**Background**
A parcel carrier wants pick-up lockers that can be left at the kerb in the morning and fetched again at night. It needs an electric parcel van that carries removable locker modules, and a kerbside platform on which they stand and work. The maker is a special-vehicle builder with a small workshop. It has no press line, and two fitters assemble each set.

**Goals**
- 20 sets a year, each a van, a platform and its lockers.
- At least 24 compartments. The smallest take parcels 150 mm high; at least two take 850 x 450 x 450 mm.
- 960 kg of parcels in the lockers, and 100 kg loose in a rear store.
- At least 12 compartments can be opened from inside the van.
- Part of the lockers can be left or fetched without moving the rest.
- All lockers change over within 60 s of the van stopping, with no lifting by hand.

**Constraints**
- The van is at most 6.7 m long, 2.5 m wide without mirrors and 2.8 m high, and 4.25 t laden, the car-licence limit for electric vans.
- The front-driven chassis cab is supplied with its battery and a 2,400 kg rear axle. The wheelbase is 4,130 mm. Its frame ends in two stubs, 54 x 118 mm, with outer faces 974 mm apart, each tapped for eight M16 screws.
- The platform stands in a level parking bay with 230 V mains, within 2.6 x 1.5 m.
- The van may stop 30 mm fore or aft of its mark, with its sill 60 mm low or 40 mm high.
- On the road the lockers stay put at 0.8 g forward and 0.5 g sideways.
- A shut door withstands a 1 kN pull at its latch.
- Transfer runs only while the driver commands it, and stops if a person is in the way.
- Outdoor use, -20 to 50 °C.
- Cost aim: 90,000 euros a set, without the supplied chassis parts.

# The design

**How many modules, and how big**

Between the rear wheel arch and the cab there is room for about 2.1 m of lockers. Two wide modules give four columns, or 18 compartments with the mix I want. Four narrow ones leave door openings of about 360 mm, too small for a 450 mm parcel. Three modules at 694 mm pitch work. Each is 636 mm along the van and 1,248 mm across it, with two columns back to back.

One type of column has six doors and the others three. That gives 27 compartments: 18 small, three medium, three large and three tall. A full module holds 320 kg of parcels and weighs about 410 kg, or 4.0 kN.

The modules stand to the right, which leaves an aisle of 789 mm on the left. From there 15 doors open. The price is a load centred 375 mm off the middle, so the right sill sinks an estimated 45 mm when laden.

**Crossing from van to platform**

Forks that carry a module out 1.4 m would load the van with 4.0 x 1.4 = 5.6 kN m for each module. Castors would need a person to push 410 kg. I use powered rollers on both sides of the gap, so a module never hangs free. The last van roller and the first platform roller are 181 mm apart, less than the 203 mm pitch within a lane.

A van that parks farther off widens this gap. The runners bear up to 601 mm from the module's middle. With all 320 kg in one column and near its doors, 450 mm out, the centre of gravity lies 320 x 450 / 410 = 351 mm off the middle, and a 3 % slope moves it another 24 mm. That leaves 226 mm before the module tips, so the controller keeps the locks shut beyond 220 mm. The 6 mm between them rest on the assumed 450 mm, so this limit must be recalculated for the worst load.

Each lane has seven 40 mm steel rollers. At rest the module's ramped runners touch only the middle five, and those are the driven ones. Short 08B chains link them, sixteen links from roller to roller. A 3 % slope, 3 % rolling drag and a gentle start need about 320 N. The 24 V gearmotor gives 20 N m, some 950 N at the rollers. Friction of 0.2 passes 800 N at rest, and with an even load about 530 N in mid transfer, when two of the six rollers under the module idle. With all 320 kg near the doors of one column it passes far less. Just before the runners reach the next lane's first driven roller, the centre of gravity is 47 mm short of that lane's idle one, and the nearest driven roller behind is 384 mm from it. So driven rollers bear at most 47 / 384 = 12 % of the weight and pass 98 N, less than the 120 N of drag, and the module can stall in the gap. At 50 rpm the 1,400 mm of travel takes 13 s.

Van and platform share the same combs, motors and locks, and the same rollers except the smooth one at the kerb end of each platform lane: 42 rollers a set. This serves the cost aim, because one set of jigs and spares covers both. Each lane runs by itself, so one module can move while the others stay.

**Meeting a van that never stops in the same place**

The supplied axles have steel springs, so levelling the van would mean rebuilding its suspension. The platform adjusts instead, where there is mains power. An anchored base carries a cradle that slides 40 mm each way, and four screw jacks move the deck 70 mm down and 50 mm up.

Loaded, about 16 kN slides on acetal pads. At a friction of 0.25 that takes 4 kN, and the actuator gives 6 kN. In mid transfer the two jacks on the van's side carry an estimated 7 kN each, of 8 kN rated.

The deck's edge tubes are 100 mm deep, so they stay behind the skirt when the deck is up. The gap between deck and skirt is 6 mm, too narrow for a finger.

**Holding the modules on the road**

Under 0.8 g of braking a module pushes 3.2 kN against the flanges on the roller hubs. Its centre of gravity is about 0.81 m above the rollers, so it also tries to tip. Tipping moment less weight leaves 1.5 kN m, and 5.2 kN must hold it down. Each end therefore has a lock with two steel hooks that reach over the base plate: 2.6 kN per lock.

At 0.5 g sideways one lock takes 2.0 kN at a lever of 57 mm, or 115 N m. The worm actuator holds 250 N m without power.

**Frame and body**

Two S355 tubes, 140 x 80 x 8 mm, take the cab's stubs inside them over 500 mm. Picked shims fill the outer gap, and eight M16 screws a side clamp the joint. The right rail sees an estimated 11.3 kN m and about 115 MPa. Cross members lie on the rails, with the battery between the rails below. Behind the bay the frame steps up over the axle.

The skin is 1.9 mm aluminium, bonded. Over the 1,800 mm roof width, aluminium and steel grow apart by 0.7 mm in 35 °C, which an elastic bond takes up and rivets would not.

Twenty sets don't pay for dies. The pieces we make are mostly laser-cut and bent sheet or sawn tube and bar, with hubs turned. Only the two doubly curved roof corners need forming tools of their own; they are vacuum formed in ABS.

**Lockers against a hard pull**

The cabinets are welded aluminium 5052, powder coated. A liner welded into each door pan makes a closed box, so a tall door doesn't twist. The latch sits behind the frame, where the shut door covers its screws. Its bolt drops through a 4.76 mm strike. Beside the latch a 45 mm post on edge joins stile and side wall into a channel. On a tall door the pull gives 1 kN x 1,018 mm / 4 = 255 N m, about 146 MPa in that channel.

**Bought parts**

We buy the gearmotors, lock actuators, jacks, latches, bearings, chains, shutters, cargo slide, enclosures and sensors. The lane, lock, lift and shift drives are sealed to IP66 or IP67, because the right side of the bay has no door and the platform stands in the open.

**Wires, and keeping people clear**

Lane cables on the platform hang in loops between cradle and deck. The modules have no plug: an inductive pad feeds each one across 8 mm and charges its backup battery. In the van, the control box, converter and buffer battery hang under the aisle.

Lanes, locks and platform move only while the driver holds an enabling switch. A light barrier guards the left opening and switching edges the right one. On the platform a radar watches each lane, and a switching edge lies on the lip where the roller ends sink past it. Any of these opens a contactor, and the brakes close.

**Order of work and service**

The frame is welded with its combs, then coated. The motors are hung first; floor, locks and rollers follow from above. Then come the cab, battery, axle and skin. Platform and modules are built aside.

An axle drops into open slots under a keeper strip or, on the platform's outer combs, is clamped by caps. A roller therefore comes out upward once the guard, its chains and the keepers or caps at both ends are off. The platform's fuses are reached through a screwed hatch.

**Check against the brief**

- Compartments: met, 27. Small openings pass 167 mm even over the hook cover; tall ones are 536 mm wide and 575 mm deep and pass 972 mm.
- Doors from inside: met, 15. Separate modules: met.
- Parcels, 960 kg: met at rest for the right rail, 115 MPa of 355, the jacks, 7 kN of 8, and a roller under a whole module, 2.0 kN x 77 mm / 2,160 mm³ = 71 MPa of 235; road shocks and fatigue at the rail's welds aren't in these sums and must be added; the locker shelves are to be tested, the lower ones also with the load that light top compartments leave to them, on a large compartment's floor 61 kg instead of 51. Rear store: the slide is rated 200 kg; its tray is to be tested.
- Changeover: met on calculation for evenly loaded modules, 49 s with full shift (16 s), full lift (17 s), locks (3 s) and travel (13 s) in series. Not met for a module with all its load at one column's doors, which can stall in the gap.
- Van size: met, 6.08 m long, 2.25 m wide over the outside stop button, 2.52 m high over the aerial.
- Laden mass: 3.7 to 3.9 t with the driver, estimated; to be weighed. The rear axle's share, at most 2,400 kg, still needs a sum.
- Platform: met, 2.34 x 1.34 m including its shift, stop button and height sensor.
- Stopping error: met as the van stops, 40 mm against 30, and 70 down and 50 up against 60 and 40. Not through a whole transfer: a laden van 40 mm high rises some 45 more as it empties, past the 50, and an empty one 60 mm low sinks as much when it is loaded, past the 70. The jacks need more stroke both ways, unless the buyer confirms that the 60 and 40 include this.
- Restraint: sideways the worm holds, 115 N m of 250. Forward it isn't shown: the strength of hooks, base plate and roller flanges has to be worked out, also with all parcels at one end. Both are to be tested.
- Door pull: open, because welding softens the aluminium round the latch: soft 5052 yields from about 65 MPa, far below the 146. The post must be thicker, or a sum must show that the welds see less; then it is to be tested.
- Transfer only on the driver's command, stopping for people, and -20 to 50 °C: to be tested.
- Cost, and the fitters' hours at 20 sets a year: not costed. Shared lanes, sheet and tube work, and only two body parts with forming tools of their own serve it.

Weak spots; the lean, the gap, the stall and the high compartments stay open:
- The platform can't turn, or lean with a van that sits lower on one side. Play in the runners takes up an estimated 0.4° of turn, so the driver must park parallel. How much lean a transfer bears is still to be calculated.
- It doesn't correct the sideways gap either. If the van parks too far off, a module could tip into the gap, so the controller keeps the locks shut until the docking cameras show at most 220 mm between the end rollers of every lane, 39 mm more than at the mark, and at most 0.4° of turn. Between the two cameras that turn makes only 5 mm, so the check is still to be tested, in rain and dark too, and with a module loaded on one side.
- A module with nearly all its load at the doors of one column can stall between van and platform, because the rollers on both sides of the gap idle. Parcels spread over both columns avoid it; how uneven the load may be is still to be tested. The end rollers must be driven too, or the locker controller must book within that limit.
- The open right side lets rain into the bay.
- The floor of the highest small compartment is 1.79 m above the road, a long reach for short users. A heavy parcel could drop on them, from there or from the two top medium compartments at 1.67 m, so the locker controller books at most 3 kg into the top compartment of every column, and a parcel of unknown weight goes lower. British health and safety guidance gives 3 kg for a woman who lifts at arm's length and head height. The floor at 1.79 m lies above most women's heads, beyond that figure, so the 3 kg are still to be tested there with short users. If they fail, a large or tall compartment must go on top. That leaves fewer places for heavy ones: 942 kg in 21 compartments, 45 kg each on average instead of 36. The three compartments at 1.45 m, above most women's shoulders, have no weight limit yet and need one.

No set is released until the recalculated gap limit and all the weight limits are in its controllers and the gap check and the 3 kg have passed their tests, because without them a load can fall on someone.

design.py (build123d, millimetres) builds the pieces and their assembly, and ends with product, the parts list, where each made piece names the folder of its shop programs. Its other words: bodies: what moves as one, the first standing still; joins: how the copies of a body hold; joints: a tree, each at 0 in the pose drawn; flexible: thin and springy; stops: copies that meet at the end of a range; loops: pins that close a linkage; couples: gears, screws, belts and cables; rolls: how it runs on the floor; cables: drawn only; order: each copy with the way it comes from, and how far; show: about six seconds of the product at work; along: threaded on before the wire is fixed; slings: cloth or cord fast to two bodies; carries: the load of its use; yearly: how many are made in a year; spec: the ratings, loads, sizes and flows of such a product; drives: what moves each axis; tools: tool points with their payload. Part 1 of 6:

FILE: design.py
import functools
import math

from build123d import *

# Electric van with three parcel locker modules and their kerbside platform. x runs forward from the rear axle, y to the left.

# Sheet and plate
THIN, SHEET, STRONG, PLATE, HEAVY, HOOK_T, COMB_T = 1.52, 1.9, 3.04, 4.76, 6.35, 9.53, 12.7

# Roller lanes, alike in van and platform; a lane's own origin is its middle, on the floor
LANE_PITCH = 694
LANE_X = [1506 + k * LANE_PITCH for k in (-1, 0, 1)]
COMB_X = [LANE_X[0] + (k - 0.5) * LANE_PITCH for k in range(4)]
PLATFORM_Y, VAN_LANE_Y = -1775, -375
TRAVEL, DRIVE_OFF = VAN_LANE_Y - PLATFORM_Y, 4200
FRAME_TOP = 350  # top of the cross members
DECK_TOP = FRAME_TOP + SHEET
CROSS_W, TUBE, TUBE_WALL = 60, 40, 3  # cross members 60 x 40, other frame tubes 40 x 40
CLEAR_SPAN = LANE_PITCH - CROSS_W
CHAIN_PITCH, CHAIN_ROLLER, CHAIN_INNER, CHAIN_W, CHAIN_H = 12.7, 8.51, 7.75, 16.4, 11.8  # ISO 606 08B-1
TEETH, TOOTH_W, TOOTH_ROOM, TOOTH_SEAT, TOOTH_LEAN, SPROCKET_D, SPROCKET_NECK = 12, 7.2, 9.5, 0.51 * CHAIN_ROLLER, 36, 54, 35
PITCH_R = CHAIN_PITCH / 2 / math.sin(math.pi / TEETH)
ROLLER_D, ROLLER_WALL, ROLLER_Z = 40, 2, 390
ROLLER_TOP = ROLLER_Z + ROLLER_D / 2
ROLLER_LINKS, MOTOR_LINKS = 16, 9  # chain links from roller to roller, and down to the motor
ROLLER_Y = [k * ROLLER_LINKS * CHAIN_PITCH for k in range(-3, 4)]
DRIVEN_Y = ROLLER_Y[1:-1]  # the first and the last roller idle
AXLE_D, AXLE_PLAY, AXLE_TAP, AXLE_FLAT = 15, 0.4, 16, 5.5  # the flat lies so far under the axis
AXLE_L, AXLE_SHOULDER = LANE_PITCH - 1, (LANE_PITCH - COMB_T - 1) / 2
BEARING_D, BEARING_W, BEARING_RING, BEARING_GRIP, SHIM = 32, 9, 20.4, 0.02, 1  # ISO 15 6002, tight in its hub, with a DIN 988 shim to the comb
ROLLER_END = AXLE_SHOULDER - SHIM  # from the lane's middle to a hub's outer face
CHAIN_X, FLANGE_X, FLANGE_T, SPIGOT_L, HUB_BORE, HUB_GRIP = (300, 319), 285, 5, 20, 17, 0.08  # two rows of teeth
IDLER_NOSE = 12
CAP_L, CAP_R, CAP_STUD, CAP_RELIEF = 25, 5, 18, 3
COMB_L, COMB_WEB, COMB_EAR = 1260, 13, 36
KEEPER_Z, KEEPER = ROLLER_Z + AXLE_D / 2 + 0.3, (12, 4)  # the strip that keeps the axles in their slots
KEEPER_SCREWS = [y + math.copysign((COMB_EAR + AXLE_D + AXLE_PLAY) / 4, -y) for y in ROLLER_Y[::2]]
GUARD_X, GUARD_L, GUARD_TOP, GUARD_FOOT, GUARD_SCREW_X = (286, 336), 990, 424, 40, 298  # over the chains
GUARD_TOE, GUARD_MID_SCREW = 22, (274, ROLLER_Y[2] / 2)  # its inner wall is held down between two rollers
BED_W, BED_H, BED_WALL, BED_Y, BED_HOLES, FOOT_L = 100, 40, 6, 520, (50, 64), 90  # channels under locks, stops and sensors, and over the jacks
END_BEDS = (-BED_Y, BED_Y)
STOP_Y, STOP_W, STOP_PAD, STOP_PAD_H, STOP_REACH = 185, 80, 10, 11, 72  # between the two locks, under the module
SENSOR_SIZE, SENSOR_HOLES, SENSOR_GAP = 40, 56, 4  # under a runner; on aluminium it reaches 8
PAD_X, PAD_SIZE, PAD_HOLES, PICKUP_H, PICKUP_WIRE = 125, 80, 94, 14, 70  # inductive supply from the platform to each module
RADAR_WINDOW = 24  # the slanted face of the radar that watches each lane of the platform
MOTOR_Y, MOTOR_Z = DRIVEN_Y[0], ROLLER_Z - MOTOR_LINKS * CHAIN_PITCH
MOTOR_D, MOTOR_PILOT, MOTOR_PCD, MOTOR_SHAFT, MOTOR_SHAFT_L, MOTOR_L = 62, 30, 52, 14, 34, 262
HANGER_W, HANGER_DEEP, HANGER_Z, TAKE_UP = 110, 44, (232, 346), 4
MOTOR_X = CLEAR_SPAN / 2 - HANGER_DEEP  # the gearmotor's face
KEY_W, KEY_L, KEY_DEEP = 5, 20, 3  # DIN 6885 A
LOCK_Y, LOCK_Z, LOCK_W, LOCK_SHAFT, LOCK_SQUARE = 530, 378, 80, 20, 14
HOOK_X, HOOK_W, HOOK_NOSE, HOOK_HEAD, WASHER_T = 46, 28, 14, 14, 2

# Platform: an anchored base; a cradle with the skirt, which shifts along the van; and in it the deck, which rises and sinks
PLATFORM_W, LIP, LIP_NOTCH, SKIRT_GAP = 1290, 10, 90, 5
DECK_GAP, APRON_H, GUIDE_STRIP = 6, 100, (30, 60, 5)  # between deck and skirt, too narrow for a finger
DECK_L, DECK_W = 3 * LANE_PITCH + CROSS_W, PLATFORM_W - 2 * (SHEET + DECK_GAP)
PLATFORM_L = DECK_L + 2 * (2 * SHEET + DECK_GAP)
LIFT, SHIFT = (-70, 50), 40  # a laden van sinks some 45 at its right sill, and a driver stops within 30
BASE_W, BASE_T, BASE_L, ANCHOR_Y, ANCHOR_D, ANCHOR_WAY = 80, 12, 2040, 305, 14, 40
SLIDE_PAD, SLIDE_PEGS, SLEEVE_X, SLEEVE = (160, BASE_W, 6), 100, 600, (14, 20, 16)
CRADLE_W, CRADLE_TIE, CRADLE_TOP = 100, (60, 10), BASE_T + SLIDE_PAD[2] + HOOK_T
SHIFT_Z, SHIFT_L, SHIFT_EYE, SHIFT_PIN = 70, 320, 28, 10.2  # the actuator at mid stroke
JACK_X, JACK_D, JACK_RAM, JACK_FOOT, JACK_HOLES, JACK_H = 900, 70, 45, 100, 76, 236
JACK_TOP = FRAME_TOP - BED_WALL
RUNNER_WAY, HATCH, HATCH_Z, HATCH_LAP = (2000, 330), (700, 190), 190, 25  # in the skirt on the van's side
PLATFORM_STOP, RADIO_AT = (250, 280, 150), (-500, 140)  # along the skirt and up it; the stop's lead goes in lower down
GAUGE_AT, GAUGE_TILT, GAUGE_BRACKET, GAUGE_SEAT, GAUGE_HOLES = (500, 150), 15, (100, 40, 30), 23, 76  # the height sensor looks up at the van's sill tube
GAUGE_WIRE, LIP_WIRE = (GAUGE_AT[0], 105), (1040, 150)  # through the skirt on the van's side
LIP_EDGE = (8, 6)  # on the lip, where the rollers sink past it

# Locker modules; a module's own origin is its middle, on top of the rollers
MODULE_W, MODULE_L, BASE_PLATE_L = 636, 1248, 1244
PARCELS, TOP_PARCEL = 320, 3  # kg in a full module, and the most that is booked into the top locker of a column
RUNNER_W, RUNNER_H, RUNNER_PLAY, RUNNER_RAMP, RUNNER_POINT = 50, 20, 2.5, 45, 60
STOP_BAR_L, STOP_BAR = 160, (40, 15)
RUNNER_X = FLANGE_X - RUNNER_PLAY - RUNNER_W / 2
LOCKER_FLOOR = RUNNER_H + PLATE
LOCKER_H = {"small": 215, "medium": 340, "large": 500, "tall": 1020}
COLUMN_A, COLUMN_B, COLUMN_C = ["small"] * 4 + ["large", "small"], ["tall", "small", "medium"], ["tall", "medium", "small"]
COLUMNS = [(COLUMN_A, COLUMN_B), (COLUMN_B, COLUMN_A), (COLUMN_C, COLUMN_A)]  # kerb side and van side of each module
COLUMN_H = sum(LOCKER_H[size] for size in COLUMN_A)
LOCKER_R, LOCKER_FLANGE, COLUMN_SEAM, SHELF_INSET = 4, 25, 5, 4
DOOR_DEEP, DOOR_GAP, DOOR_WASHER, DOOR_PLAY, DOOR_SWING = 35, 7, 1.6, 0.8, 110
DOOR_BACK = DOOR_DEEP - MODULE_L / 2
DOOR_FRAME_Y = DOOR_BACK + DOOR_GAP  # the face of the frames that the doors shut on
SIDE_FRONT = DOOR_FRAME_Y + SHEET
STILES, FRAME_BAR, SEAL, SEAL_INSET = (40, 60), 20, (10, 10), (27, 11, 7)  # hinge side, latch side, above and below
HINGE_INSET, HINGE_D, HINGE_PLAY, HINGE_CHAMFER, HINGE_TAP = 12, 8, 0.4, 0.5, 10
HINGE_PLATE_REACH, ROD_WASHER = 35, (4.3, 12, 1)
HINGE_X, HINGE_Y = HINGE_INSET - MODULE_W / 2, DOOR_FRAME_Y - HINGE_INSET * math.tan(math.radians(DOOR_SWING / 2))  # the open door's edge meets its frame
LATCH_X, LATCH_CASE, LATCH_NOSE, LATCH_HOLES = 278, (50, 80, 60), (24, 30, 32), 66  # half way up each door
LATCH_BOLT, LATCH_STROKE, LATCH_PLAY = 12, 10, 3
STRIKE_REACH, STRIKE_BAR, LATCH_POST = 22, 6, 45  # the strike from the bolt toward the hinge, its bar that the bolt bears on, and the depth of the post beside the latch
RELEASE_AT, RELEASE_HOLE = (LATCH_X, SIDE_FRONT + 45), 6  # a pull cable runs down each column from latch to latch
RELEASE_D, RELEASE_FLATS, RELEASE_L, RELEASE_HEAD, RELEASE_PLUG = 19, 16, 40, (23, 2.5), (13, 20)  # the lock in the roof that pulls it
DUCT, DUCT_WIRE = 25, (303, 12)  # each latch's lead runs back in a duct, and on between the two columns' backs
HOOK_SLOT, POCKET = (20, 76), (500, 110, 26)
LOCKER_BOARD, LOCKER_BOARD_HOLES, LOCKER_BOARD_AT = (120, 80), (110, 70), (110, COLUMN_H - 105)
PLUG_INSET, LATCH_PLUGS = 8, [12 * k for k in range(-4, 5)]  # plugs from the edges of the boards
MODEM, MODEM_X, STANDOFF_L, BOARD_T = (150, 90, 40), -70, 8, 1.6
ELECTRICS_COVER, ELECTRICS_COVER_X, COVER_FLANGE = (380, 150, 55), 20, 22
SEAM_BEAD, ANTENNA = 8, (120, 22, 14)  # in the seam between the columns; the antenna's length, height and depth in it

# Base van: cab and front drive of a Fiat E-Ducato, bought without a rear frame; the maker builds the frame behind it
WHEELBASE, TRACK = 4130, 1830
TYRE_D, TYRE_W = 772, 255  # 255/60 R18, grown
AXLE_Z = TYRE_D / 2
RIM_D, RIM_WELL, RIM_RING, RIM_FACE, RIM_SEAT = 457, 436, 574, 134, 78  # 7.5 x 18 with its broad ring; faces from the tyre's middle
WHEEL_PCD, WHEEL_BORE = 130, 78  # five M16 x 1.5
BOLT_SEAT, BOLT_CONE, BOLT_L = RIM_SEAT + 22, 28, 40  # where the 60 degree seat starts, and how wide it is there
CAB_BACK, CAB_WALL, CAB_FLOOR, FIREWALL, SEAM = 2690, 14, 560, 4380, 5
# The cab in plan at each height: z, half width, where the side starts to turn in, the nose, how square the turn is
CAB_PLANS = [(310, 995, 4350, 5085, 3), (370, 1012, 4350, 5118, 3), (500, 1022, 4350, 5128, 3), (640, 1028, 4330, 5135, 2.9), (740, 1030, 4300, 5105, 2.9), (880, 1032, 4250, 5058, 2.8),
             (1016, 1034, 4150, 4992, 2.7), (1130, 1034, 4050, 4925, 2.7), (1250, 1028, 3950, 4815, 2.7), (1340, 1020, 3880, 4690, 2.8), (1420, 1012, 3830, 4520, 3.1), (1500, 1004, 3780, 4415, 3.3),
             (1700, 984, 3600, 4195, 3.5), (1900, 960, 3400, 3960, 3.7), (2080, 932, 3200, 3735, 3.7), (2150, 912, 3120, 3640, 3.6), (2200, 875, 3060, 3545, 3.4), (2230, 800, 3010, 3440, 3.1), (2244, 660, 2960, 3310, 2.8)]
CAB_LEVELS = [310, 370, 450, 540, 640, 740, 830, 920, 1016, 1075, 1140, 1200, 1270, 1340, 1420, 1500, 1600, 1720, 1850, 1980, 2080, 2150, 2200, 2230, 2244]
FLARE, FLARE_W, FLARE_STEP, BELT_Z, BELT, BONNET_RIDGE = 15, 200, 8, 1075, 9, 16  # round the front arch, along the side, up the bonnet
# Seen from the side (x, z; a third number rounds the corner)
CAB_DOOR = [(2855, 2135, 20), (3420, 2142, 500), (4010, 1625, 90), (4040, 1315), (4015, 905), (3830, 895, 220), (3645, 720, 220), (3640, 430, 15), (3040, 430, 70), (2875, 1250, 1500)]
DOOR_WINDOW = [(2980, 2040, 50), (3405, 2035, 15), (3525, 1375, 15), (3040, 1420, 230)]
QUARTER_WINDOW = [(3445, 2035, 10), (3560, 1975, 300), (3865, 1705, 20), (3905, 1340, 10), (3570, 1355, 10)]
FRONT_ARCH = [(3690, 250), (3690, 690, 240), (3860, 862, 200), (4150, 880, 900), (4490, 840, 230), (4605, 520, 600), (4635, 250)]
RUB_STRIP = [(2700, 662), (3440, 650, 15), (3410, 480, 15), (2700, 465)]
SAIL = [(3880, 1700, 8), (4160, 1345, 15), (3915, 1322, 8)]
PILLAR_PANEL = [(2715, 1400, 15), (2825, 1390, 15), (2815, 2050, 15), (2715, 2050, 15)]
FLARE_EDGE = [(3495, 455), (3520, 830, 400), (3740, 1075, 400), (4380, 1090, 550), (4700, 810, 550), (4765, 455)]
WINDOW_SURROUND = [(2940, 2072, 70), (3450, 2072, 420), (3900, 1700), (4205, 1300, 20), (4190, 1255, 15), (2975, 1285, 330)]
PILLAR_SEAMS = [[(3575, 1948), (3579, 1944), (3684, 2058), (3680, 2062)], [(2680, 2121), (2860, 2121), (2860, 2126), (2680, 2126)]]  # under the roof, in front of the door and behind it
ROOF_SEAM = (2820, 690, 10)  # where it starts, how far out it runs, and how wide it is
UNDER_SILL = [(2600, 398), (3000, 385), (3700, 338), (3700, 250), (2600, 250)]
FRONT_END = [(4015, 850), (4015, 905), (4040, 1315), (4160, 1375), (4270, 1470), (4370, 1412), (5300, 1412), (5300, 250), (4015, 250)]
BUMPER = [(4400, 745), (4640, 900), (4705, 1085), (4950, 1020), (5300, 990), (5300, 250), (4400, 250)]
# Seen from the front, the left half (y, z)
WINDSCREEN = [(820, 2088, 25), (878, 1480, 40), (815, 1424, 60)]
BONNET = [(822, 1430), (905, 1270), (700, 1150), (445, 1018)]
GRILLE_BAND = [(445, 1022), (690, 1060), (670, 1008), (535, 945, 30), (482, 712, 30)]
GRILLE = [(505, 938, 20), (458, 740, 25)]
GRILLE_BARS, BADGE = (782, 836, 890), (150, 850)
BUMPER_LIP = [(470, 357), (455, 335)]
# Seen from the left front corner (along the skin toward the middle, z)
HEADLAMP = [(2440, 1290, 8), (2965, 1228, 200), (3195, 1030, 6), (2570, 1088, 150)]
HEADLAMP_LENS = [(2545, 1258, 10), (2945, 1208, 150), (3130, 1048, 8), (2610, 1108, 60)]
SCOOP = [(2720, 858, 12), (3105, 820, 40), (3150, 665, 20), (2790, 678, 60)]
FOG_RECESS = [(2800, 515, 15), (3120, 480, 15), (3170, 375, 10), (2760, 392, 15)]
FOG_LAMP, SCOOP_LOUVRES = (2838, 458, 84), (745, 772, 799)
DOOR_HINGE, CAB_DOOR_SWING, HANDLE, MIRROR = (4003, 1048, 940), 60, (3040, 1238), (3900, 1140, 1480)
WIPERS, AERIAL = {"right": (4535, -130), "left": (4505, 485)}, (3520, 0, 2196)
SEAT_X, SEAT_Y = 3230, 430

# Running gear of the base van
KINGPIN = ((WHEELBASE, 850, 250), (WHEELBASE, 700, 920))  # lower ball joint and strut top, on the left
STRUT_FOOT, SPRING_SEATS = (WHEELBASE, 715, 450), (190, 440)
CV_Y = KINGPIN[0][1] + (KINGPIN[1][1] - KINGPIN[0][1]) * (AXLE_Z - KINGPIN[0][2]) / (KINGPIN[1][2] - KINGPIN[0][2])
RACK_END, STEERING_ARM, RACK_TRAVEL, RACK_D, STEERING_RATIO = (3950, 330, 330), (3980, 790, 330), 80, 36, 8
PINION, COLUMN_JOINT, COLUMN_L, COLUMN_RAKE = (3950, 180, 363.5), (4040, 400, 1110), 440, 35
STEERING_WHEEL = Vector(COLUMN_JOINT) + Vector(-COLUMN_L, 0, 0).rotate(Axis.Y, COLUMN_RAKE)
WHEEL_BEARING, WHEEL_BEARING_Z, CARRIER_D, DISC_D, DISC_Z = (55, 90, 45), -50, 130, 300, (5, 33)
STATOR_D, ROTOR_D, STACK_Y, HALF_SHAFT_D, DIFFERENTIAL_Y, GEAR_RATIO = 210, 140, (-20, 130), 28, -155, 10
LEAF_Y, LEAF_X, LEAF_EYE_Z, SHACKLE, BEAM_Z = 620, (-660, 390), 400, 70, (210, 280)
BUMP_STOP, AXLE_WAY = 45, (160, 400)  # 80 of free travel, of which the full load takes 40; the wheel houses are notched for 40 more
BRAKE_UNIT = (3160, 3300, 130, 430)  # from and to along the cab's right rail, its width, its underside
BATTERY_X, BATTERY_Y, BATTERY_Z, BATTERY_BOLT_Z = (720, 2430), 410, (170, 305), 240
BATTERY_BOLTS, CELL_BLOCK = (800, 1330, 1680, 2080), (245, 390, 115)
PACKER = 3  # the bosses stop so far short of the rails; washers fill what the welded frame leaves

# Box body
BOX_REAR, BOX_FRONT, BOX_Y, BOX_LOW, ROOF, ROOF_R = -870, 2632, 1080, 310, 2240, 120
EAVES = ROOF - ROOF_R
CORNER_X, CORNER_Y, CAP_Y = -660, 740, 900  # where the skins meet
CORNER_PLAN = [(CORNER_X, BOX_Y), (-785, BOX_Y, 130), (BOX_REAR, 790, 300)]
ROOF_L = BOX_FRONT - CORNER_X
BAY_X, BAY_Z = (477, 2572), (400, 2058)
REAR_DOOR_Y, REAR_DOOR_Z = 635, (550, 2011)
ARCH_R, ARCH_Z, HOUSE_Y, HOUSE_LOW = 432, 450, 740, 345
HOUSE_Z = ARCH_Z + 50  # behind the side panel the wheel house rises above the arch, for a wheel that rises alone
STEP_X, STEP_Y, STEP_R, STEP_LOW = -940, 690, 35, 332
CAP_SEAM = 0.3  # round the corner caps, filled before painting
SLAT, GUIDE_W, DRUM_D, SHUTTER_RAIL_H = 35, 25, 140, 50
SHUTTERS = {"rear": (2 * (REAR_DOOR_Y + GUIDE_W), 1500), "left": (BAY_X[1] - BAY_X[0], 1575)}  # width between the posts, height of the drum
SHUTTER_LOCK, SHUTTER_BOLT, SHUTTER_THROW = (40, 150), (100, 10, 16), 20  # a lock at each end of the left shutter's rail, from the posts inward
SHUTTER_KEY, SHUTTER_GRIP, FITTING_Z = (135, 19), (50, 10), 22  # where its barrels and the posts of its handle pass the curtain, and their sizes

# Frame of the box
FRAME_Y = BOX_Y - SHEET - TUBE / 2
POST_X = (CORNER_X, BAY_X[0] - TUBE / 2, BAY_X[1] + TUBE / 2)
POST_HOLES, POST_OFFSET = (-650, -200, 200, 650), 11
CANT_H, BOW_W, BOW_DEEP, HOOP_D, HOOP_WALL, HOOP_R = 60, 40, 70, 40, 2, 100
BOW_X = [CORNER_X + k * ROOF_L / 6 for k in range(6)] + [POST_X[2]]
RAIL_Y, RAIL_W, RAIL_WALL, RAIL_X, RAIL_Z = 420, 80, 8, (230, 2660), (170, FRAME_TOP - TUBE)  # 11.3 kN m in the right rail, laden: 115 MPa
STUB_X, CAB_BOLTS = 2160, [(x, z) for x in (2200, 2260, 2560, 2620) for z in (210, 270)]  # M16 10.9: 7 kN on each, laden, against 16 kN of grip
RAIL_R = 2 * RAIL_WALL  # EN 10219
STUB_W, STUB_H, STUB_R, STUB_SHIM_H = 54, 118, 12, 90  # a stub has 5 of room to each side in its rail; a shim, picked to suit, fills the outer gap
STUB_Y = RAIL_Y + RAIL_W - RAIL_WALL - PLATE  # its outer face
BULKHEAD_X, BULKHEAD_RAILS, BULKHEAD_WALL, BULKHEAD_FOOT = BAY_X[0] - TUBE, (1000, 1520, BAY_Z[1] - TUBE / 2), 2, 16
REAR_RAIL_W, REAR_WALL, REAR_RAIL_X, REAR_RAIL_Z, SPRING_BEARER_W = 60, 5, (-925, 430), (405, 505), 80
KICK_UP = [(130, 500, 8), (430, 500, 8), (430, 300, 20), (640, 300, 8), (640, 190, 8), (235, 190, 20), (130, 410, 20)]
KICK_UP_POST_X, KICK_UP_POST_L = 320, REAR_RAIL_Z[0] - RAIL_Z[1]
REAR_POST_X, REAR_POST_TOP = BOX_REAR + SHEET + TUBE / 2, 2068
BEARER_X = (REAR_POST_X + TUBE, 0, LEAF_X[1])
REAR_FLOOR = REAR_RAIL_Z[1] + TUBE
TRAY, TRAY_X, TRAY_TRAVEL, SLIDE_Y, SLIDE_H = (1150, 1100, 140), -200, 700, 400, 50

# Electrics
FEET, AISLE_Y, STRAP, PLATFORM_BOX_Y = (540, 200), 790, (40, 10), 230  # in the van the units hang on straps under the aisle
STRAP_Y = (460, AISLE_Y - FEET[1] / 2, AISLE_Y + FEET[1] / 2, 1000)  # all four bear the aisle's floor, and the middle two the units
BUFFER, POWER_UNIT = (330, 240, 150), (300, 240, 80)
FLOOR_WIRE, LANE_WIRE = (2612, 960), (-80, 390)  # where leads come up through the van's floor
CONTROL_BOX, BOX_LID, BOX_FLOOR, GLAND_Z = (500, 400, 120), 25, 14, 52
GLANDS, GLAND_PLAY, GLAND_NUT_T = {16: (19, 23, 8, 8), 20: (25, 27, 9, 13), 25: (30, 30, 10, 17)}, 0.2, 6  # by thread: across flats, height, length of the thread, bore
SEALS = {"Gland": (4, 5, 4.8), "Signal gland": (6, 4, 5.8), "Power gland": (4, 6, 5.2)}  # of the M25 glands: how many holes, how large, how far from the axis
LEAD_HOLE = 12  # for a grommet, wherever a thin lead passes a panel
MOUNTING_PLATE, MOUNTING_HOLES = (470, 360), (440, 330)
LANE_INLETS, LANE_PLUGS = {"supply": -35, "bus": 35}, {"motor": -39, "encoder": -23.5, "kerb lock": -5.5, "far lock": 11, "kerb sensor": 25, "far sensor": 36.5}  # along the two short edges
LANE_BOARD, LANE_BOARD_HOLES, LANE_BOARD_AT = (110, 160), (100, 150), [(x, -85) for x in (-140, 0, 140)]
DEVICES = {"Controller": ((-125, 100), (140, 90, 55)), "Safety relay": ((-10, 100), (25, 100, 85)), "Contactor": ((60, 100), (50, 70, 65)), "Fuse block": ((150, 100), (60, 100, 35))}
STATION, STATION_SCREWS = (68, 53, 27, 2.5), [(-20, -27), (20, 27)]  # square, height, height of the base, wall
CONTACTS = STATION[1] - 10  # the back of the button, where its lead ends
SIDE_STOP_X, STOP_WIRE = 330, (990, 1300)  # the button outside on the left, and where its lead passes the bulkhead
WALL_STOP, CAB_STOP, CAB_WIRE = (930, 1400), (3912, -215, 1215), (3900, 60)
ENABLE_WIRE_Y = 110  # where the lead of the drive interlock meets the inverter
CAB_STOP_HOLES, REAR_CAMERA_X = [(-u, v) for u, v in STATION_SCREWS], -900
ENABLING_AT, ENABLING_SWITCH, ENABLING_BUTTON, ENABLING_STROKE = (CAB_STOP[0], 190, CAB_STOP[2]), (40, 30, 56), (24, 16), 6  # beside the display, on the driver's side
LENS_X, CAMERA_WIRE = 27, (2625, -985)
DOCK_CAMERAS = [x + LENS_X for x in COMB_X[1:3]]  # their screws, under the head of the right opening; the lenses look down between the modules
JAMB_EDGE, HEAD_SEAL_L = (6, 38), 610  # the dark lining of the right opening


LOW = (Align.CENTER, Align.CENTER, Align.MIN)
HIGH = (Align.CENTER, Align.CENTER, Align.MAX)
SIDES = (-1, 1)
X, Y, Z = Vector(1, 0, 0), Vector(0, 1, 0), Vector(0, 0, 1)


def block(x0, x1, y0, y1, z0, z1, r=0):
    """A box between its faces, all edges rounded by r."""
    box = Solid.make_box(abs(x1 - x0), abs(y1 - y0), abs(z1 - z0), Plane((min(x0, x1), min(y0, y1), min(z0, z1))))
    return box.fillet(r, box.edges()) if r else box


def rod(start, end, d):
    """A round bar from point to point."""
    way = Vector(end) - Vector(start)
    return Solid.make_cylinder(d / 2, way.length, Plane(start, z_dir=way))


def ball(at, d):
    return Solid.make_sphere(d / 2).moved(Pos(at))


def outline(points):
    """A face from its corners; a third number rounds that corner."""
    face = Face(Wire.make_polygon([p[:2] for p in points]))
    for p in points:
        if len(p) > 2:
            face = face.fillet_2d(p[2], [min(face.vertices(), key=lambda v: math.dist((v.X, v.Y), p[:2]))])
    return face if face.normal_at().Z > 0 else -face


def folded(points, t, r):
    """The section of a bent sheet. The points run along one face, the metal lies to their left; r is the inside radius, unless a corner names its own."""
    ways = [(Vector(b[:2]) - Vector(a[:2])).normalized() for a, b in zip(points, points[1:])]
    near, far = [], []
    for p, a, b in zip(points, ways[:1] + ways, ways + ways[-1:]):
        across = Vector(-a.Y - b.Y, a.X + b.X) * (t / (1 + a.dot(b)))
        turn, inside = a.cross(b).Z, p[2] if len(p) > 2 else r
        radii = [(inside + t,), (inside,)][::1 if turn > 0 else -1] if abs(turn) > 1e-6 else [(), ()]
        near.append((*p[:2], *radii[0]))
        far.append((p[0] + across.X, p[1] + across.Y, *radii[1]))
    return outline(near + far[::-1])


def turned(points):
    """A piece turned about z from its half section (radius, z)."""
    with BuildPart() as piece:
        with BuildSketch(Plane.XZ):
            add(outline(points))
        revolve(axis=Axis.Z)
    return piece.part


def box_tube(w, h, length, wall=TUBE_WALL, r=None):
    """A sawn rectangular tube, centred, along x: w across y, h high, r round its corners."""
    r = r or 1.5 * wall
    with BuildPart() as tube:
        with BuildSketch(Plane.YZ):
            RectangleRounded(w, h, r)
            RectangleRounded(w - 2 * wall, h - 2 * wall, r - wall, mode=Mode.SUBTRACT)
        extrude(amount=length / 2, both=True)
    return tube.part


def grid(a, b, x=0, y=0):
    return [(x + i * a / 2, y + j * b / 2) for i in SIDES for j in SIDES]


# ---------------------------------------------------------------- standard parts
def cap_screw(d, length):
    head, key = {3: (5.5, 2.5), 4: (7, 3), 5: (8.5, 4), 6: (10, 5), 8: (13, 6), 10: (16, 8), 12: (18, 10)}[d]
    with BuildPart() as screw:
        Cylinder(head / 2, d, align=LOW)
        Cylinder(d / 2, length, align=HIGH)
        with BuildSketch(Plane.XY.offset(d)):
            RegularPolygon(key / 2, 6, major_radius=False)
        extrude(amount=-0.55 * d, mode=Mode.SUBTRACT)
    return screw.part


def hexagon_bolt(d, length, flats, head):
    with BuildPart() as bolt:
        with BuildSketch():
            RegularPolygon(flats / 2, 6, major_radius=False)
        extrude(amount=head)
        Cylinder(d / 2, length, align=HIGH)
    return bolt.part


def cone_depth(d):
    """How far under its start a wheel bolt's seat has this diameter."""
    return (BOLT_CONE - d) / 2 / math.tan(math.radians(30))


def make_wheel_bolt():
    """Its origin lies where its cone starts."""
    with BuildPart() as bolt:
        add(turned([(0, -BOLT_L), (8, -BOLT_L), (8, -cone_depth(16)), (BOLT_CONE / 2, 0), (BOLT_CONE / 2, 3), (0, 3)]))
        with BuildSketch(Plane.XY.offset(3)):
            RegularPolygon(21 / 2, 6, major_radius=False)
        extrude(amount=14)
    return bolt.part


def nut(d, flats, height):
    with BuildPart() as piece:
        with BuildSketch():
            RegularPolygon(flats / 2, 6, major_radius=False)
            Circle(d / 2, mode=Mode.SUBTRACT)
        extrude(amount=height)
    return piece.part


def ring(bore, outside, height):
    with BuildPart() as piece:
        Cylinder(outside / 2, height, align=LOW)
        Hole(bore / 2)
    return piece.part


def make_lock_nut():
    with BuildPart() as piece:
        add(nut(10, 16, 8.4))
        add(turned([(5, 8.4), (7.5, 8.4), (6.4, 11.4), (5, 11.4)]))
    return piece.part


def clinch_nut(d, shank, body):
    return turned([(d / 2, -0.9), (shank / 2, -0.9), (shank / 2, 0), (body / 2, 0), (body / 2, 2), (d / 2, 2)])


def make_security_screw():
    with BuildPart() as screw:
        add(turned([(0, -8), (2, -8), (2, 0), (3.8, 0), (3.8, 0.4), (1.9, 2.2, 1), (0, 2.2)]))
        with BuildSketch(Plane.XY.offset(2.2)):
            RegularPolygon(1.4, 6, major_radius=False)
            Circle(0.5, mode=Mode.SUBTRACT)
        extrude(amount=-1.3, mode=Mode.SUBTRACT)
    return screw.part


def grommet(hole, bore, outside, flange, skin=0):
    """For a 2 mm panel, whose outer face lies on z = 0; the inner lip is tapered to push through. A skin makes it a plug."""
    r, lip, far = outside / 2, (hole + outside) / 4, -2 - flange
    middle = [(bore / 2, flange - skin), (0, flange - skin), (0, flange)] if skin else [(bore / 2, flange)]
    return turned([(r, flange, 0.8), (r, 0), (hole / 2, 0), (hole / 2, -2), (lip, -2), (hole / 2 - 0.5, far), (bore / 2, far), *middle])


def make_bearing_outer_ring():
    """With its balls and its seals, which lie back from the faces."""
    face = [(BEARING_RING / 2 + 0.05, 0.5), (13.3, 0.5), (13.3, 0), (BEARING_D / 2, 0)]
    return turned(face + [(r, BEARING_W - z) for r, z in face[::-1]])


def make_set_screw():
    with BuildPart() as screw:
        Cylinder(2, 6, align=HIGH)
        with BuildSketch():
            RegularPolygon(1, 6, major_radius=False)
        extrude(amount=-2.3, mode=Mode.SUBTRACT)
    return screw.part


def make_key():
    with BuildPart() as key:
        with BuildSketch():
            SlotOverall(KEY_L, KEY_W)
        extrude(amount=KEY_W)
    return key.part


# ---------------------------------------------------------------- roller lanes
def make_roller_comb():
    """Stands on a cross member between two lanes; the rollers' axles drop into the slots of its ears."""
    high, seat = KEEPER_Z - FRAME_TOP, ROLLER_Z - AXLE_FLAT - FRAME_TOP
    on_foot = (Align.CENTER, Align.MIN)
    with BuildPart() as comb:
        with BuildSketch():
            Rectangle(COMB_L, COMB_WEB, align=on_foot)
            with Locations(*[(y, 0) for y in ROLLER_Y]):
                Rectangle(COMB_EAR, high, align=on_foot)
            with Locations(*[(y, seat) for y in ROLLER_Y]):
                Rectangle(AXLE_D + AXLE_PLAY, high, align=on_foot, mode=Mode.SUBTRACT)
        extrude(amount=COMB_T)
        add([rod((y, high, COMB_T / 2), (y, high - 10, COMB_T / 2), 4) for y in KEEPER_SCREWS], mode=Mode.SUBTRACT)  # M4
        add([rod((y, high, COMB_T / 2), (y, high - 13, COMB_T / 2), 3.3) for y in KEEPER_SCREWS], mode=Mode.SUBTRACT)
    return comb.part


def make_axle_keeper():
    with BuildPart() as keeper:
        Box(2 * ROLLER_Y[-1] + COMB_EAR, *KEEPER, align=LOW)
        with Locations(*[(y, 0) for y in KEEPER_SCREWS]):
            Hole(2.25)
    return keeper.part


def make_roller_axle():
    """One to each roller. It lies on a flat at each end, whose shoulder keeps it between the combs; one end is tapped for a cap."""
    with BuildPart() as axle:
        Cylinder(AXLE_D / 2, AXLE_L)
        chamfer(axle.edges().filter_by(GeomType.CIRCLE), 0.5)
        add([block(-AXLE_D, -AXLE_FLAT, -AXLE_D, AXLE_D, side * AXLE_SHOULDER, side * AXLE_L) for side in SIDES], mode=Mode.SUBTRACT)
        with Locations((0, 0, AXLE_L / 2)):
            Hole(4, AXLE_TAP)  # M8
            Hole(3.4, AXLE_TAP + 3)
    return axle.part


def make_axle_cap():
    """Carries the line of the roller on past the platform's outer comb; its M8 stud goes into the axle, with threadlocker, and clamps it in its slot."""
    r = ROLLER_D / 2
    return turned([(0, -CAP_STUD), (3.2, -CAP_STUD), (4, 0.8 - CAP_STUD), (4, -CAP_RELIEF), (3, -CAP_RELIEF), (3, 0), (r - 0.5, 0), (r, 0.5), (r, CAP_L, CAP_R), (0, CAP_L)])


def roller_tube(length):
    with BuildPart() as tube:
        Cylinder(ROLLER_D / 2, length)
        Hole(ROLLER_D / 2 - ROLLER_WALL)
    return tube.part


def make_roller_tube():
    return roller_tube(2 * FLANGE_X)


def make_idler_tube():
    return roller_tube(2 * (ROLLER_END - IDLER_NOSE))


HUB_L = ROLLER_END - FLANGE_X  # from a hub's outer face to the tube
TOOTH_Z = [x - ROLLER_END for x in CHAIN_X[::-1]]


def hub_outside(kind):
    """Half outline of a hub, from its outer face (z = 0) to the end of its knurled spigot."""
    r, spigot, tips, neck = ROLLER_D / 2, ROLLER_D / 2 - ROLLER_WALL + HUB_GRIP / 2, SPROCKET_D / 2, SPROCKET_NECK / 2
    shoulder = -IDLER_NOSE if kind == "idler" else -HUB_L
    back = shoulder + FLANGE_T
    rows = [(radius, z + way * TOOTH_W / 2) for z in TOOTH_Z for radius, way in ((neck, 1), (tips, 1), (tips, -1), (neck, -1))]
    teeth = [(r, TOOTH_Z[0] + TOOTH_ROOM), (neck, TOOTH_Z[0] + TOOTH_ROOM), *rows, (neck, back)]
    flange = [(tips, back), (tips, shoulder + 2), (tips - 2, shoulder)]  # the bevel leads the module's runner in
    middle = {"idler": [(r, shoulder)], "guide": [(r, back)] + flange, "drive": teeth + flange}[kind]
    return [(r - 0.5, 0), (r, -0.5), *middle, (spigot, shoulder), (spigot, shoulder - SPIGOT_L + 1), (spigot - 1, shoulder - SPIGOT_L)]


HUB_SEAT = (BEARING_D - BEARING_GRIP) / 2
HUB_INSIDE = [(HUB_SEAT + 0.5, 0), (HUB_SEAT, -0.5), (HUB_SEAT, -BEARING_W), (13.5, -BEARING_W), (13.5, -BEARING_W - 2), (HUB_BORE / 2, -BEARING_W - 2)]  # seat of a 6002; the step clears its inner ring


def hub(kind):
    outside = hub_outside(kind)
    return turned(outside + [(HUB_BORE / 2, outside[-1][1])] + HUB_INSIDE[::-1])


def tooth_gap():
    """The gap between two teeth of an 08B sprocket, on the x axis: a seat and two straight flanks."""
    seat, lean = TOOTH_SEAT, math.radians(TOOTH_LEAN)
    x, y = PITCH_R - seat * math.sin(lean), seat * math.cos(lean)
    tip = (x + 9 * math.cos(lean), y + 9 * math.sin(lean))
    with BuildSketch(mode=Mode.PRIVATE) as gap:
        with BuildLine():
            ThreePointArc((x, y), (PITCH_R - seat, 0), (x, -y))
            Polyline((x, -y), (tip[0], -tip[1]), tip, (x, y))
        make_face()
    return gap.sketch


def toothed(blank, *rows):
    with BuildPart() as wheel:
        add(blank)
        for k in range(TEETH):
            with BuildSketch(*[Plane.XY.offset(z) for z in rows]):
                add(tooth_gap(), rotation=k * 360 / TEETH)
            extrude(amount=TOOTH_W / 2 + 0.5, both=True, mode=Mode.SUBTRACT)
    return wheel.part


def make_idler_hub():
    return hub("idler")


def make_guide_hub():
    return hub("guide")


def make_sprocket_hub():
    return toothed(hub("drive"), *TOOTH_Z)


def chain(links):
    """08B chain round two sprockets that stand so many links apart along x; the side plates as bands."""
    span = links * CHAIN_PITCH
    pins = [(k * CHAIN_PITCH, side * PITCH_R) for k in range(links + 1) for side in SIDES]
    pins += [(x + side * PITCH_R * math.sin(a), PITCH_R * math.cos(a)) for x, side in ((0, -1), (span, 1)) for a in [math.radians(k * 360 / TEETH) for k in range(1, TEETH // 2)]]
    with BuildPart() as loop:
        with BuildSketch(Plane.XY.offset(CHAIN_INNER / 2), Plane.XY.offset(-CHAIN_W / 2)):
            with Locations((span / 2, 0)):
                SlotCenterToCenter(span, 2 * PITCH_R + CHAIN_H)
                SlotCenterToCenter(span, 2 * PITCH_R - CHAIN_H, mode=Mode.SUBTRACT)
        extrude(amount=(CHAIN_W - CHAIN_INNER) / 2)
        with Locations(*pins):
            Cylinder(CHAIN_ROLLER / 2, CHAIN_INNER)
    return loop.part


def make_roller_chain():
    """From one roller to the next, half way round each."""
    return chain(ROLLER_LINKS)


def make_motor_chain():
    return chain(MOTOR_LINKS)


GUARD_H, GUARD_BEND = GUARD_TOP - DECK_TOP, 2 + THIN


def make_chain_guard():
    """A hood over a lane's chains, notched for the hubs; its origin lies on the deck, in the lane's middle."""
    (inner, outer), half = GUARD_X, GUARD_L / 2
    with BuildPart() as guard:
        with BuildSketch(Plane.XZ):
            add(folded([(outer, GUARD_H), (inner, GUARD_H), (inner, THIN), (inner - GUARD_TOE, THIN)], THIN, 2))
        extrude(amount=half - GUARD_BEND, both=True)
        with BuildSketch(Plane.YZ.offset(inner + GUARD_BEND)):
            add(folded([(half + GUARD_FOOT, THIN), (half, THIN), (half, GUARD_H), (-half, GUARD_H), (-half, THIN), (-half - GUARD_FOOT, THIN)], THIN, 2))
        extrude(amount=outer - inner - GUARD_BEND)
        for y in DRIVEN_Y:
            add(block(inner - GUARD_TOE, inner + GUARD_BEND + 1.5, y - SPROCKET_D / 2 - 2, y + SPROCKET_D / 2 + 2, 0, GUARD_H), mode=Mode.SUBTRACT)
        with Locations(*[(GUARD_SCREW_X, side * BED_Y, THIN) for side in SIDES], (*GUARD_MID_SCREW, THIN)):
            Hole(2.9, THIN)
    return guard.part


def make_guard_wall():
    """Stitch welded under the hood's outer edge: the channel is too narrow to be bent in one. Its y is the height above the deck."""
    with BuildPart() as wall:
        with BuildSketch():
            with Locations((0, 0.5)):
                Rectangle(GUARD_L - 2 * GUARD_BEND, GUARD_H - THIN - 0.5, align=(Align.CENTER, Align.MIN))
            with Locations(*[(y, 0) for y in DRIVEN_Y]):
                SlotOverall(2 * (ROLLER_TOP + 2 - DECK_TOP), ROLLER_D + 4, rotation=90, mode=Mode.SUBTRACT)
        extrude(amount=THIN)
    return wall.part


MOTOR_SCREWS = grid(MOTOR_PCD / math.sqrt(2), MOTOR_PCD / math.sqrt(2))
SPROCKET_AT = CHAIN_X[0] - MOTOR_X  # from the gearmotor's face to the chain


def make_lane_gearmotor():
    """Planetary gearhead, motor, spring brake and encoder cap in line; the shaft points to +z."""
    r = MOTOR_D / 2
    with BuildPart() as case:
        add(turned([(0, -20), (MOTOR_SHAFT / 2 + 0.05, -20), (MOTOR_SHAFT / 2 + 0.05, 3), (MOTOR_PILOT / 2, 3), (MOTOR_PILOT / 2, 0), (r, 0), (r, -80), (r - 3, -80), (r - 3, -86), (r + 1, -86), (r + 1, -200),
                    (r - 2, -200), (r - 2, -236), (r - 7, -236), (r - 7, -MOTOR_L, 4), (0, -MOTOR_L)]))
        with Locations(*MOTOR_SCREWS):
            Hole(2.5, 12)  # M5
    return case.part


def make_lane_gearmotor_shaft():
    with BuildPart() as shaft:
        add(rod((0, 0, -19.9), (0, 0, MOTOR_SHAFT_L), MOTOR_SHAFT))
        with BuildSketch(Plane.YZ.offset(MOTOR_SHAFT / 2 - KEY_DEEP)):
            with Locations((0, SPROCKET_AT - 6)):
                SlotOverall(KEY_L, KEY_W, rotation=90)
        extrude(amount=KEY_W, mode=Mode.SUBTRACT)
    return shaft.part


def make_motor_sprocket():
    bore = MOTOR_SHAFT / 2
    blank = turned([(bore, TOOTH_W / 2), (SPROCKET_D / 2, TOOTH_W / 2), (SPROCKET_D / 2, -TOOTH_W / 2), (16, -TOOTH_W / 2), (16, -16), (bore, -16)])
    with BuildPart() as sprocket:
        add(toothed(blank, 0))
        add(block(0, bore - KEY_DEEP + KEY_W + 0.3, -KEY_W / 2, KEY_W / 2, -17, 5), mode=Mode.SUBTRACT)
        add(rod((0, 0, -12), (0, 20, -12), 4), mode=Mode.SUBTRACT)  # M4
    return sprocket.part


def make_motor_hanger():
    """Welded to the side of a cross member; the gearmotor slides down in its slots to take up the short chain. Its z runs away from the motor's face."""
    with BuildPart() as hanger:
        with BuildSketch(Plane.XZ.offset(MOTOR_Z - HANGER_Z[1])):
            add(folded([(-HANGER_W / 2, HANGER_DEEP), (-HANGER_W / 2, 0), (HANGER_W / 2, 0), (HANGER_W / 2, HANGER_DEEP)], PLATE, 6))
        extrude(amount=HANGER_Z[1] - HANGER_Z[0])
        with BuildSketch():
            with Locations((0, -TAKE_UP / 2)):
                SlotCenterToCenter(TAKE_UP, MOTOR_PILOT + 0.4, rotation=90)
                with Locations(*MOTOR_SCREWS):
                    SlotCenterToCenter(TAKE_UP, 5.5, rotation=90)
        extrude(amount=PLATE, mode=Mode.SUBTRACT)
    return hanger.part


BED_SCREWS = grid(*BED_HOLES)
SENSOR_SCREWS = [(-RUNNER_X, side * SENSOR_HOLES / 2) for side in SIDES]
PAD_SCREWS = [(PAD_X + side * PAD_HOLES / 2, 0) for side in SIDES]
JACK_SCREWS = [(side * (JACK_X - LANE_PITCH), 0) for side in SIDES]
BED_TAPS = {8: BED_SCREWS, 5: [*SENSOR_SCREWS, *PAD_SCREWS, (GUARD_SCREW_X, 0)]}
BED_WIRE, PAD_WIRE, WIRE_HOLE, GROMMET_HOLE = (-75, 0), (PAD_X, 0), 22, 30  # cables come up through the bed here
BED_BORES = {13.5: JACK_SCREWS, WIRE_HOLE: [PAD_WIRE], GROMMET_HOLE + 8: [BED_WIRE]}
WIRED_BEDS = {"van": [-BED_Y], "deck": [-BED_Y, BED_Y]}
STOP_BEDS = {"van": STOP_Y + STOP_BAR[0] + STOP_REACH, "deck": STOP_Y - STOP_REACH}


def make_lane_bed():
    """A channel that spans a lane between two cross members, legs down; one pattern of holes serves every place."""
    with BuildPart() as bed:
        Box(CLEAR_SPAN, BED_W, BED_H, align=LOW)
        with Locations((0, 0, BED_WALL)):
            Box(CLEAR_SPAN, BED_W - 2 * BED_WALL, BED_H, align=LOW, mode=Mode.SUBTRACT)
        for d, spots in (BED_TAPS | BED_BORES).items():
            with Locations(*spots):
                Hole(d / 2)
    return bed.part


def deck_holes(y, deck):
    """The holes that every deck sheet has for its lane, whose middle lies at y."""
    with BuildSketch(mode=Mode.PRIVATE) as holes:
        for spots, d, beds in ((BED_SCREWS, 10, (*END_BEDS, STOP_BEDS[deck])), ([*SENSOR_SCREWS, (GUARD_SCREW_X, 0)], 7, END_BEDS)):
            with Locations(*[(u, y + bed + v) for u, v in spots for bed in beds]):
                Circle(d / 2)
        with Locations(*[(BED_WIRE[0], y + bed) for bed in WIRED_BEDS[deck]]):
            Circle(GROMMET_HOLE / 2)
        with Locations((CHAIN_X[0], y + MOTOR_Y)):
            RectangleRounded(24, 76, 4)
        with Locations(Vector(GUARD_MID_SCREW) + Y * y):
            Circle(3.2)  # for an M5 clinch nut
    return holes.sketch


LOCK_HIGH = LOCK_Z - DECK_TOP
HOOK_UNDER = ROLLER_TOP + LOCKER_FLOOR + 1 - LOCK_Z  # from the lock's axis to the underside of the hook's nose


def make_lock_actuator():
    """Worm gearbox with motor and limit switches; the origin lies on the deck, over the middle of the bed."""
    y = BED_Y - LOCK_Y
    with BuildPart() as case:
        add(block(-LOCK_W / 2, LOCK_W / 2, -FOOT_L / 2, FOOT_L / 2, 0, 8))
        add(block(-16, 16, -FOOT_L / 2, FOOT_L / 2, 4, 2 * LOCK_HIGH, 3))
        add(rod((-LOCK_W / 2, y, LOCK_HIGH), (LOCK_W / 2, y, LOCK_HIGH), 28))
        add(block(-LOCK_W / 2, LOCK_W / 2, y - 10, y + 10, 4, LOCK_HIGH))
        add(rod((0, 0, 30), (0, FOOT_L / 2 + 40, 30), 30))
        add(rod((-LOCK_W, y, LOCK_HIGH), (LOCK_W, y, LOCK_HIGH), LOCK_SHAFT + 0.1), mode=Mode.SUBTRACT)
        with Locations(*[(*spot, 8) for spot in BED_SCREWS]):
            Cylinder(4.5, 8, align=HIGH, mode=Mode.SUBTRACT)
    return case.part


def make_lock_shaft():
    with BuildPart() as shaft:
        Cylinder(LOCK_SHAFT / 2, 2 * HOOK_X - HOOK_T)
        Box(LOCK_SQUARE, LOCK_SQUARE, 2 * HOOK_X + HOOK_T - 1)
        with Locations(Location((0, 0, HOOK_X + HOOK_T / 2)), Location((0, 0, -HOOK_X - HOOK_T / 2), (180, 0, 0))):
            Hole(4, 22)  # M8
    return shaft.part


def make_lock_hook():
    """Upright along y when shut, with its nose to +x."""
    half, top = HOOK_W / 2, HOOK_UNDER + HOOK_HEAD
    with BuildPart() as hook:
        with BuildSketch():
            add(outline([(-half, 0), (half, 0), (half, HOOK_UNDER, 1), (half + HOOK_NOSE - 5, HOOK_UNDER), (half + HOOK_NOSE, HOOK_UNDER + 2), (half + HOOK_NOSE, top, 6), (-half, top, 14)]))
            Circle(half + 2)
            Rectangle(LOCK_SQUARE + 0.2, LOCK_SQUARE + 0.2, mode=Mode.SUBTRACT)
        extrude(amount=HOOK_T)
    return hook.part


STOP_TOP = ROLLER_TOP + RUNNER_H - 4 - DECK_TOP


def make_stop_bracket():
    face = STOP_REACH - STOP_PAD
    with BuildPart() as bracket:
        with BuildSketch(Plane.YZ):
            add(folded([(-FOOT_L / 2, 0), (face, 0), (face, STOP_TOP)], PLATE, 5))
        extrude(amount=STOP_W / 2, both=True)
        with Locations(*BED_SCREWS):
            Hole(4.5)
    return bracket.part


def make_stop_gusset():
    """Welded into the bracket, between its screws; its corner clears the bend. At the drive's peak of 1900 N the bracket bears some 130 MPa."""
    toe, back, top = 5 - FOOT_L / 2, STOP_REACH - STOP_PAD - PLATE, STOP_TOP - 2
    return flat_sheet([(toe, PLATE), (back - 8, PLATE), (back, PLATE + 8), (back, top), (back - 10, top), (toe, PLATE + 10)], PLATE)


def make_stop_pad():
    with BuildPart() as pad:
        with BuildSketch():
            RectangleRounded(STOP_W, STOP_PAD_H, 1)
        extrude(amount=STOP_PAD)
    return pad.part


def on_lugs(size, high, holes):
    """A square, potted unit with a lug at each end of x."""
    with BuildPart() as unit:
        Box(holes + 14, 20, 4, align=LOW)
        add(block(-size / 2, size / 2, -size / 2, size / 2, 0, high, 2))
        with Locations(*[(side * holes / 2, 0) for side in SIDES]):
            Hole(2.75)
    return unit.part


def make_lane_sensor():
    return on_lugs(SENSOR_SIZE, ROLLER_TOP - SENSOR_GAP - DECK_TOP, SENSOR_HOLES)


def make_charging_pad():
    return on_lugs(PAD_SIZE, ROLLER_TOP - 2 - DECK_TOP, PAD_HOLES)


def make_deck_radar():
    """At the kerb end of a lane; its window looks up the lane, over the rollers."""
    with BuildPart() as radar:
        add(on_lugs(PAD_SIZE, STOP_TOP, PAD_HOLES))
        split(bisect_by=Plane((0, PAD_SIZE / 2 - RADAR_WINDOW, STOP_TOP), z_dir=(0, 1, 1)), keep=Keep.BOTTOM)
    return radar.part

def make_charging_pickup():
    with BuildPart() as pickup:
        with BuildSketch():
            RectangleRounded(PAD_SIZE, PAD_SIZE, 6)
        extrude(amount=-PICKUP_H)
    return pickup.part


# ---------------------------------------------------------------- platform
SKIRT_H = DECK_TOP - SKIRT_GAP
INSIDE_L, INSIDE_W = PLATFORM_L - 2 * SHEET, PLATFORM_W - 2 * SHEET
ANCHORS = [(0, side * ANCHOR_Y) for side in SIDES]


def make_platform_long_tube():
    """Deep enough to stay inside the skirt when the deck is up."""
    return box_tube(TUBE, APRON_H, DECK_L)


def make_platform_cross_tube():
    return box_tube(CROSS_W, TUBE, DECK_W - 2 * TUBE)


def make_deck_apron():
    with BuildPart() as apron:
        Box(DECK_W, APRON_H, SHEET, align=LOW)
    return apron.part


def make_guide_strip():
    with BuildPart() as strip:
        with BuildSketch():
            RectangleRounded(*GUIDE_STRIP[:2], 3)
        extrude(amount=GUIDE_STRIP[2])
    return strip.part


def make_platform_deck():
    """The sheet of one lane; the jacks' screws and the ground anchors are reached through it."""
    with BuildPart() as deck:
        with BuildSketch():
            Rectangle(LANE_PITCH - COMB_T - 10, DECK_W)
            add(deck_holes(0, "deck"), mode=Mode.SUBTRACT)
            for spots, d, beds in (([*JACK_SCREWS, PAD_WIRE], WIRE_HOLE, END_BEDS), (PAD_SCREWS, 7, END_BEDS), (ANCHORS, ANCHOR_WAY, [0])):
                with Locations(*[(x, y + bed) for x, y in spots for bed in beds]):
                    Circle(d / 2, mode=Mode.SUBTRACT)
        extrude(amount=SHEET)
    return deck.part


def skirt(length):
    """Along x, its outer face on y = 0, with the lip folded out along the top."""
    with BuildPart() as panel:
        with BuildSketch(Plane.YZ):
            add(folded([(SHEET, 0), (SHEET, SKIRT_H), (-LIP, SKIRT_H)], SHEET, 2))
        extrude(amount=length / 2, both=True)
    return panel.part


def make_long_skirt():
    with BuildPart() as panel:
        add(skirt(PLATFORM_L))
        add(block(-LIP_NOTCH / 2, LIP_NOTCH / 2, -LIP, SHEET, SKIRT_H - 5, SKIRT_H), mode=Mode.SUBTRACT)  # the notch in the lip that marks the middle
    return panel.part


def make_short_skirt():
    """Its lip runs on round the corners."""
    with BuildPart() as panel:
        add(skirt(INSIDE_W))
        add(block(-PLATFORM_W / 2 - LIP, PLATFORM_W / 2 + LIP, -LIP, -2, SKIRT_H - SHEET, SKIRT_H))
    return panel.part


def make_front_skirt():
    """With the holes for a stop button and its lead"""
    along, z, lead = PLATFORM_STOP
    holes = [(u - along, z + v, 4.5) for u, v in STATION_SCREWS] + [(-along, lead, LEAD_HOLE)]
    with BuildPart() as panel:
        add(make_short_skirt())
        add([rod((x, 0, high - SKIRT_GAP), (x, SHEET, high - SKIRT_GAP), d) for x, high, d in holes], mode=Mode.SUBTRACT)
    return panel.part


HATCH_SCREWS = [(k * (HATCH[0] + HATCH_LAP) / 2, side * (HATCH[1] + HATCH_LAP) / 2) for k in (-1, 0, 1) for side in SIDES]


def make_van_side_skirt():
    """Cut down where the runners pass over it; its y is the height above the ground"""
    with BuildPart() as panel:
        with BuildSketch():
            with Locations((0, SKIRT_GAP + SKIRT_H / 2)):
                Rectangle(PLATFORM_L, SKIRT_H)
            with Locations((0, RUNNER_WAY[1] + 50)):
                RectangleRounded(RUNNER_WAY[0], 100, 10, mode=Mode.SUBTRACT)
            with Locations((0, HATCH_Z)):
                RectangleRounded(*HATCH, 10, mode=Mode.SUBTRACT)
                with Locations(*HATCH_SCREWS):
                    Circle(3.2, mode=Mode.SUBTRACT)
            with Locations(GAUGE_WIRE, RADIO_AT, LIP_WIRE):
                Circle(LEAD_HOLE / 2, mode=Mode.SUBTRACT)
        extrude(amount=SHEET)
    return panel.part


GAUGE_SHELF = Rot(-GAUGE_TILT, 0, 0) * Pos(0, GAUGE_SEAT, 0)  # under the middle of the height sensor


def make_sensor_bracket():
    """Welded to the skirt on the van's side; its shelf aims the height sensor at the underside of the sill"""
    (length, shelf, leg), tilt = GAUGE_BRACKET, math.radians(GAUGE_TILT)
    with BuildPart() as bracket:
        with BuildSketch(Plane.YZ):
            add(folded([(0, leg), (0, 0), (shelf * math.cos(tilt), -shelf * math.sin(tilt))], SHEET, 2))
        extrude(amount=length / 2, both=True)
        with Locations(*[GAUGE_SHELF * Pos(side * GAUGE_HOLES / 2, 0, SHEET) for side in SIDES]):
            Hole(3.2, SHEET)  # for M5 clinch nuts
        with Locations(GAUGE_SHELF * Pos(0, 0, SHEET)):
            Hole(LEAD_HOLE / 2, SHEET)
    return bracket.part


def make_lip_edge():
    """A switching edge round the three open sides: a finger that lies on the lip under a sinking roller presses it, and the jacks stop"""
    (w, high), length, across = LIP_EDGE, PLATFORM_L + 2 * LIP, PLATFORM_W + 2 * LIP
    with BuildPart() as edge:
        with BuildSketch():
            Rectangle(length, across)
            with Locations((0, w)):
                Rectangle(length - 2 * w, across, mode=Mode.SUBTRACT)
        extrude(amount=high)
        fillet(edge.edges().group_by(Axis.Z)[-1], 2.5)
    return edge.part


def make_service_hatch():
    """Behind it lie the fuses and the mains plug"""
    with BuildPart() as hatch:
        with BuildSketch():
            RectangleRounded(HATCH[0] + 2 * HATCH_LAP, HATCH[1] + 2 * HATCH_LAP, 8)
            with Locations(*HATCH_SCREWS):
                Circle(2.75, mode=Mode.SUBTRACT)
        extrude(amount=SHEET)
    return hatch.part


JACK_FEET, JACK_BORE_Z = grid(JACK_HOLES, JACK_HOLES), 35


def make_jack():
    with BuildPart() as jack:
        Box(JACK_FOOT, JACK_FOOT, 8, align=LOW)
        Cylinder(JACK_D / 2, JACK_H, align=LOW)
        add(block(-28, 28, 0, 110, 4, 60, 4))  # worm gear and driver
        add(rod((0, 78, 50), (0, 78, 170), 54))  # motor
        add(rod((0, 0, JACK_BORE_Z - 1), (0, 0, JACK_H), JACK_RAM + 0.1), mode=Mode.SUBTRACT)
        with Locations(*JACK_FEET):
            Hole(4.5)
    return jack.part


def make_jack_ram():
    with BuildPart() as ram:
        add(rod((0, 0, JACK_BORE_Z - LIFT[0]), (0, 0, JACK_TOP - CRADLE_TOP), JACK_RAM))
        with Locations((0, 0, JACK_TOP - CRADLE_TOP)):
            Hole(6, 24)  # M12
    return ram.part


BASE_TAPS = {5: [side * JACK_X + k * SLIDE_PEGS / 2 for side in SIDES for k in SIDES], 12: [side * SLEEVE_X for side in SIDES]}
CRADLE_TAPS = [(side * JACK_X + u, v) for side in SIDES for u, v in JACK_FEET]
TIE_TAPS = [i * PLATFORM_BOX_Y + j * FEET[1] / 2 for i in SIDES for j in SIDES]
LUG_REACH = (LANE_PITCH - FEET[0] / 2 - SHIFT_L) / 2  # from the middle of a tie to the actuator's pin


def make_base_rail():
    with BuildPart() as rail:
        Box(BASE_L, BASE_W, BASE_T, align=LOW)
        for size, spots in BASE_TAPS.items():
            with Locations(*[(x, 0) for x in spots]):
                Hole(size / 2)  # M5 and M12
    return rail.part


def make_base_tie():
    with BuildPart() as tie:
        Box(BASE_W, 2 * BED_Y - BASE_W, BASE_T, align=LOW)
        with Locations(*ANCHORS):
            Hole(ANCHOR_D / 2)  # for the site's M12 ground anchors
    return tie.part
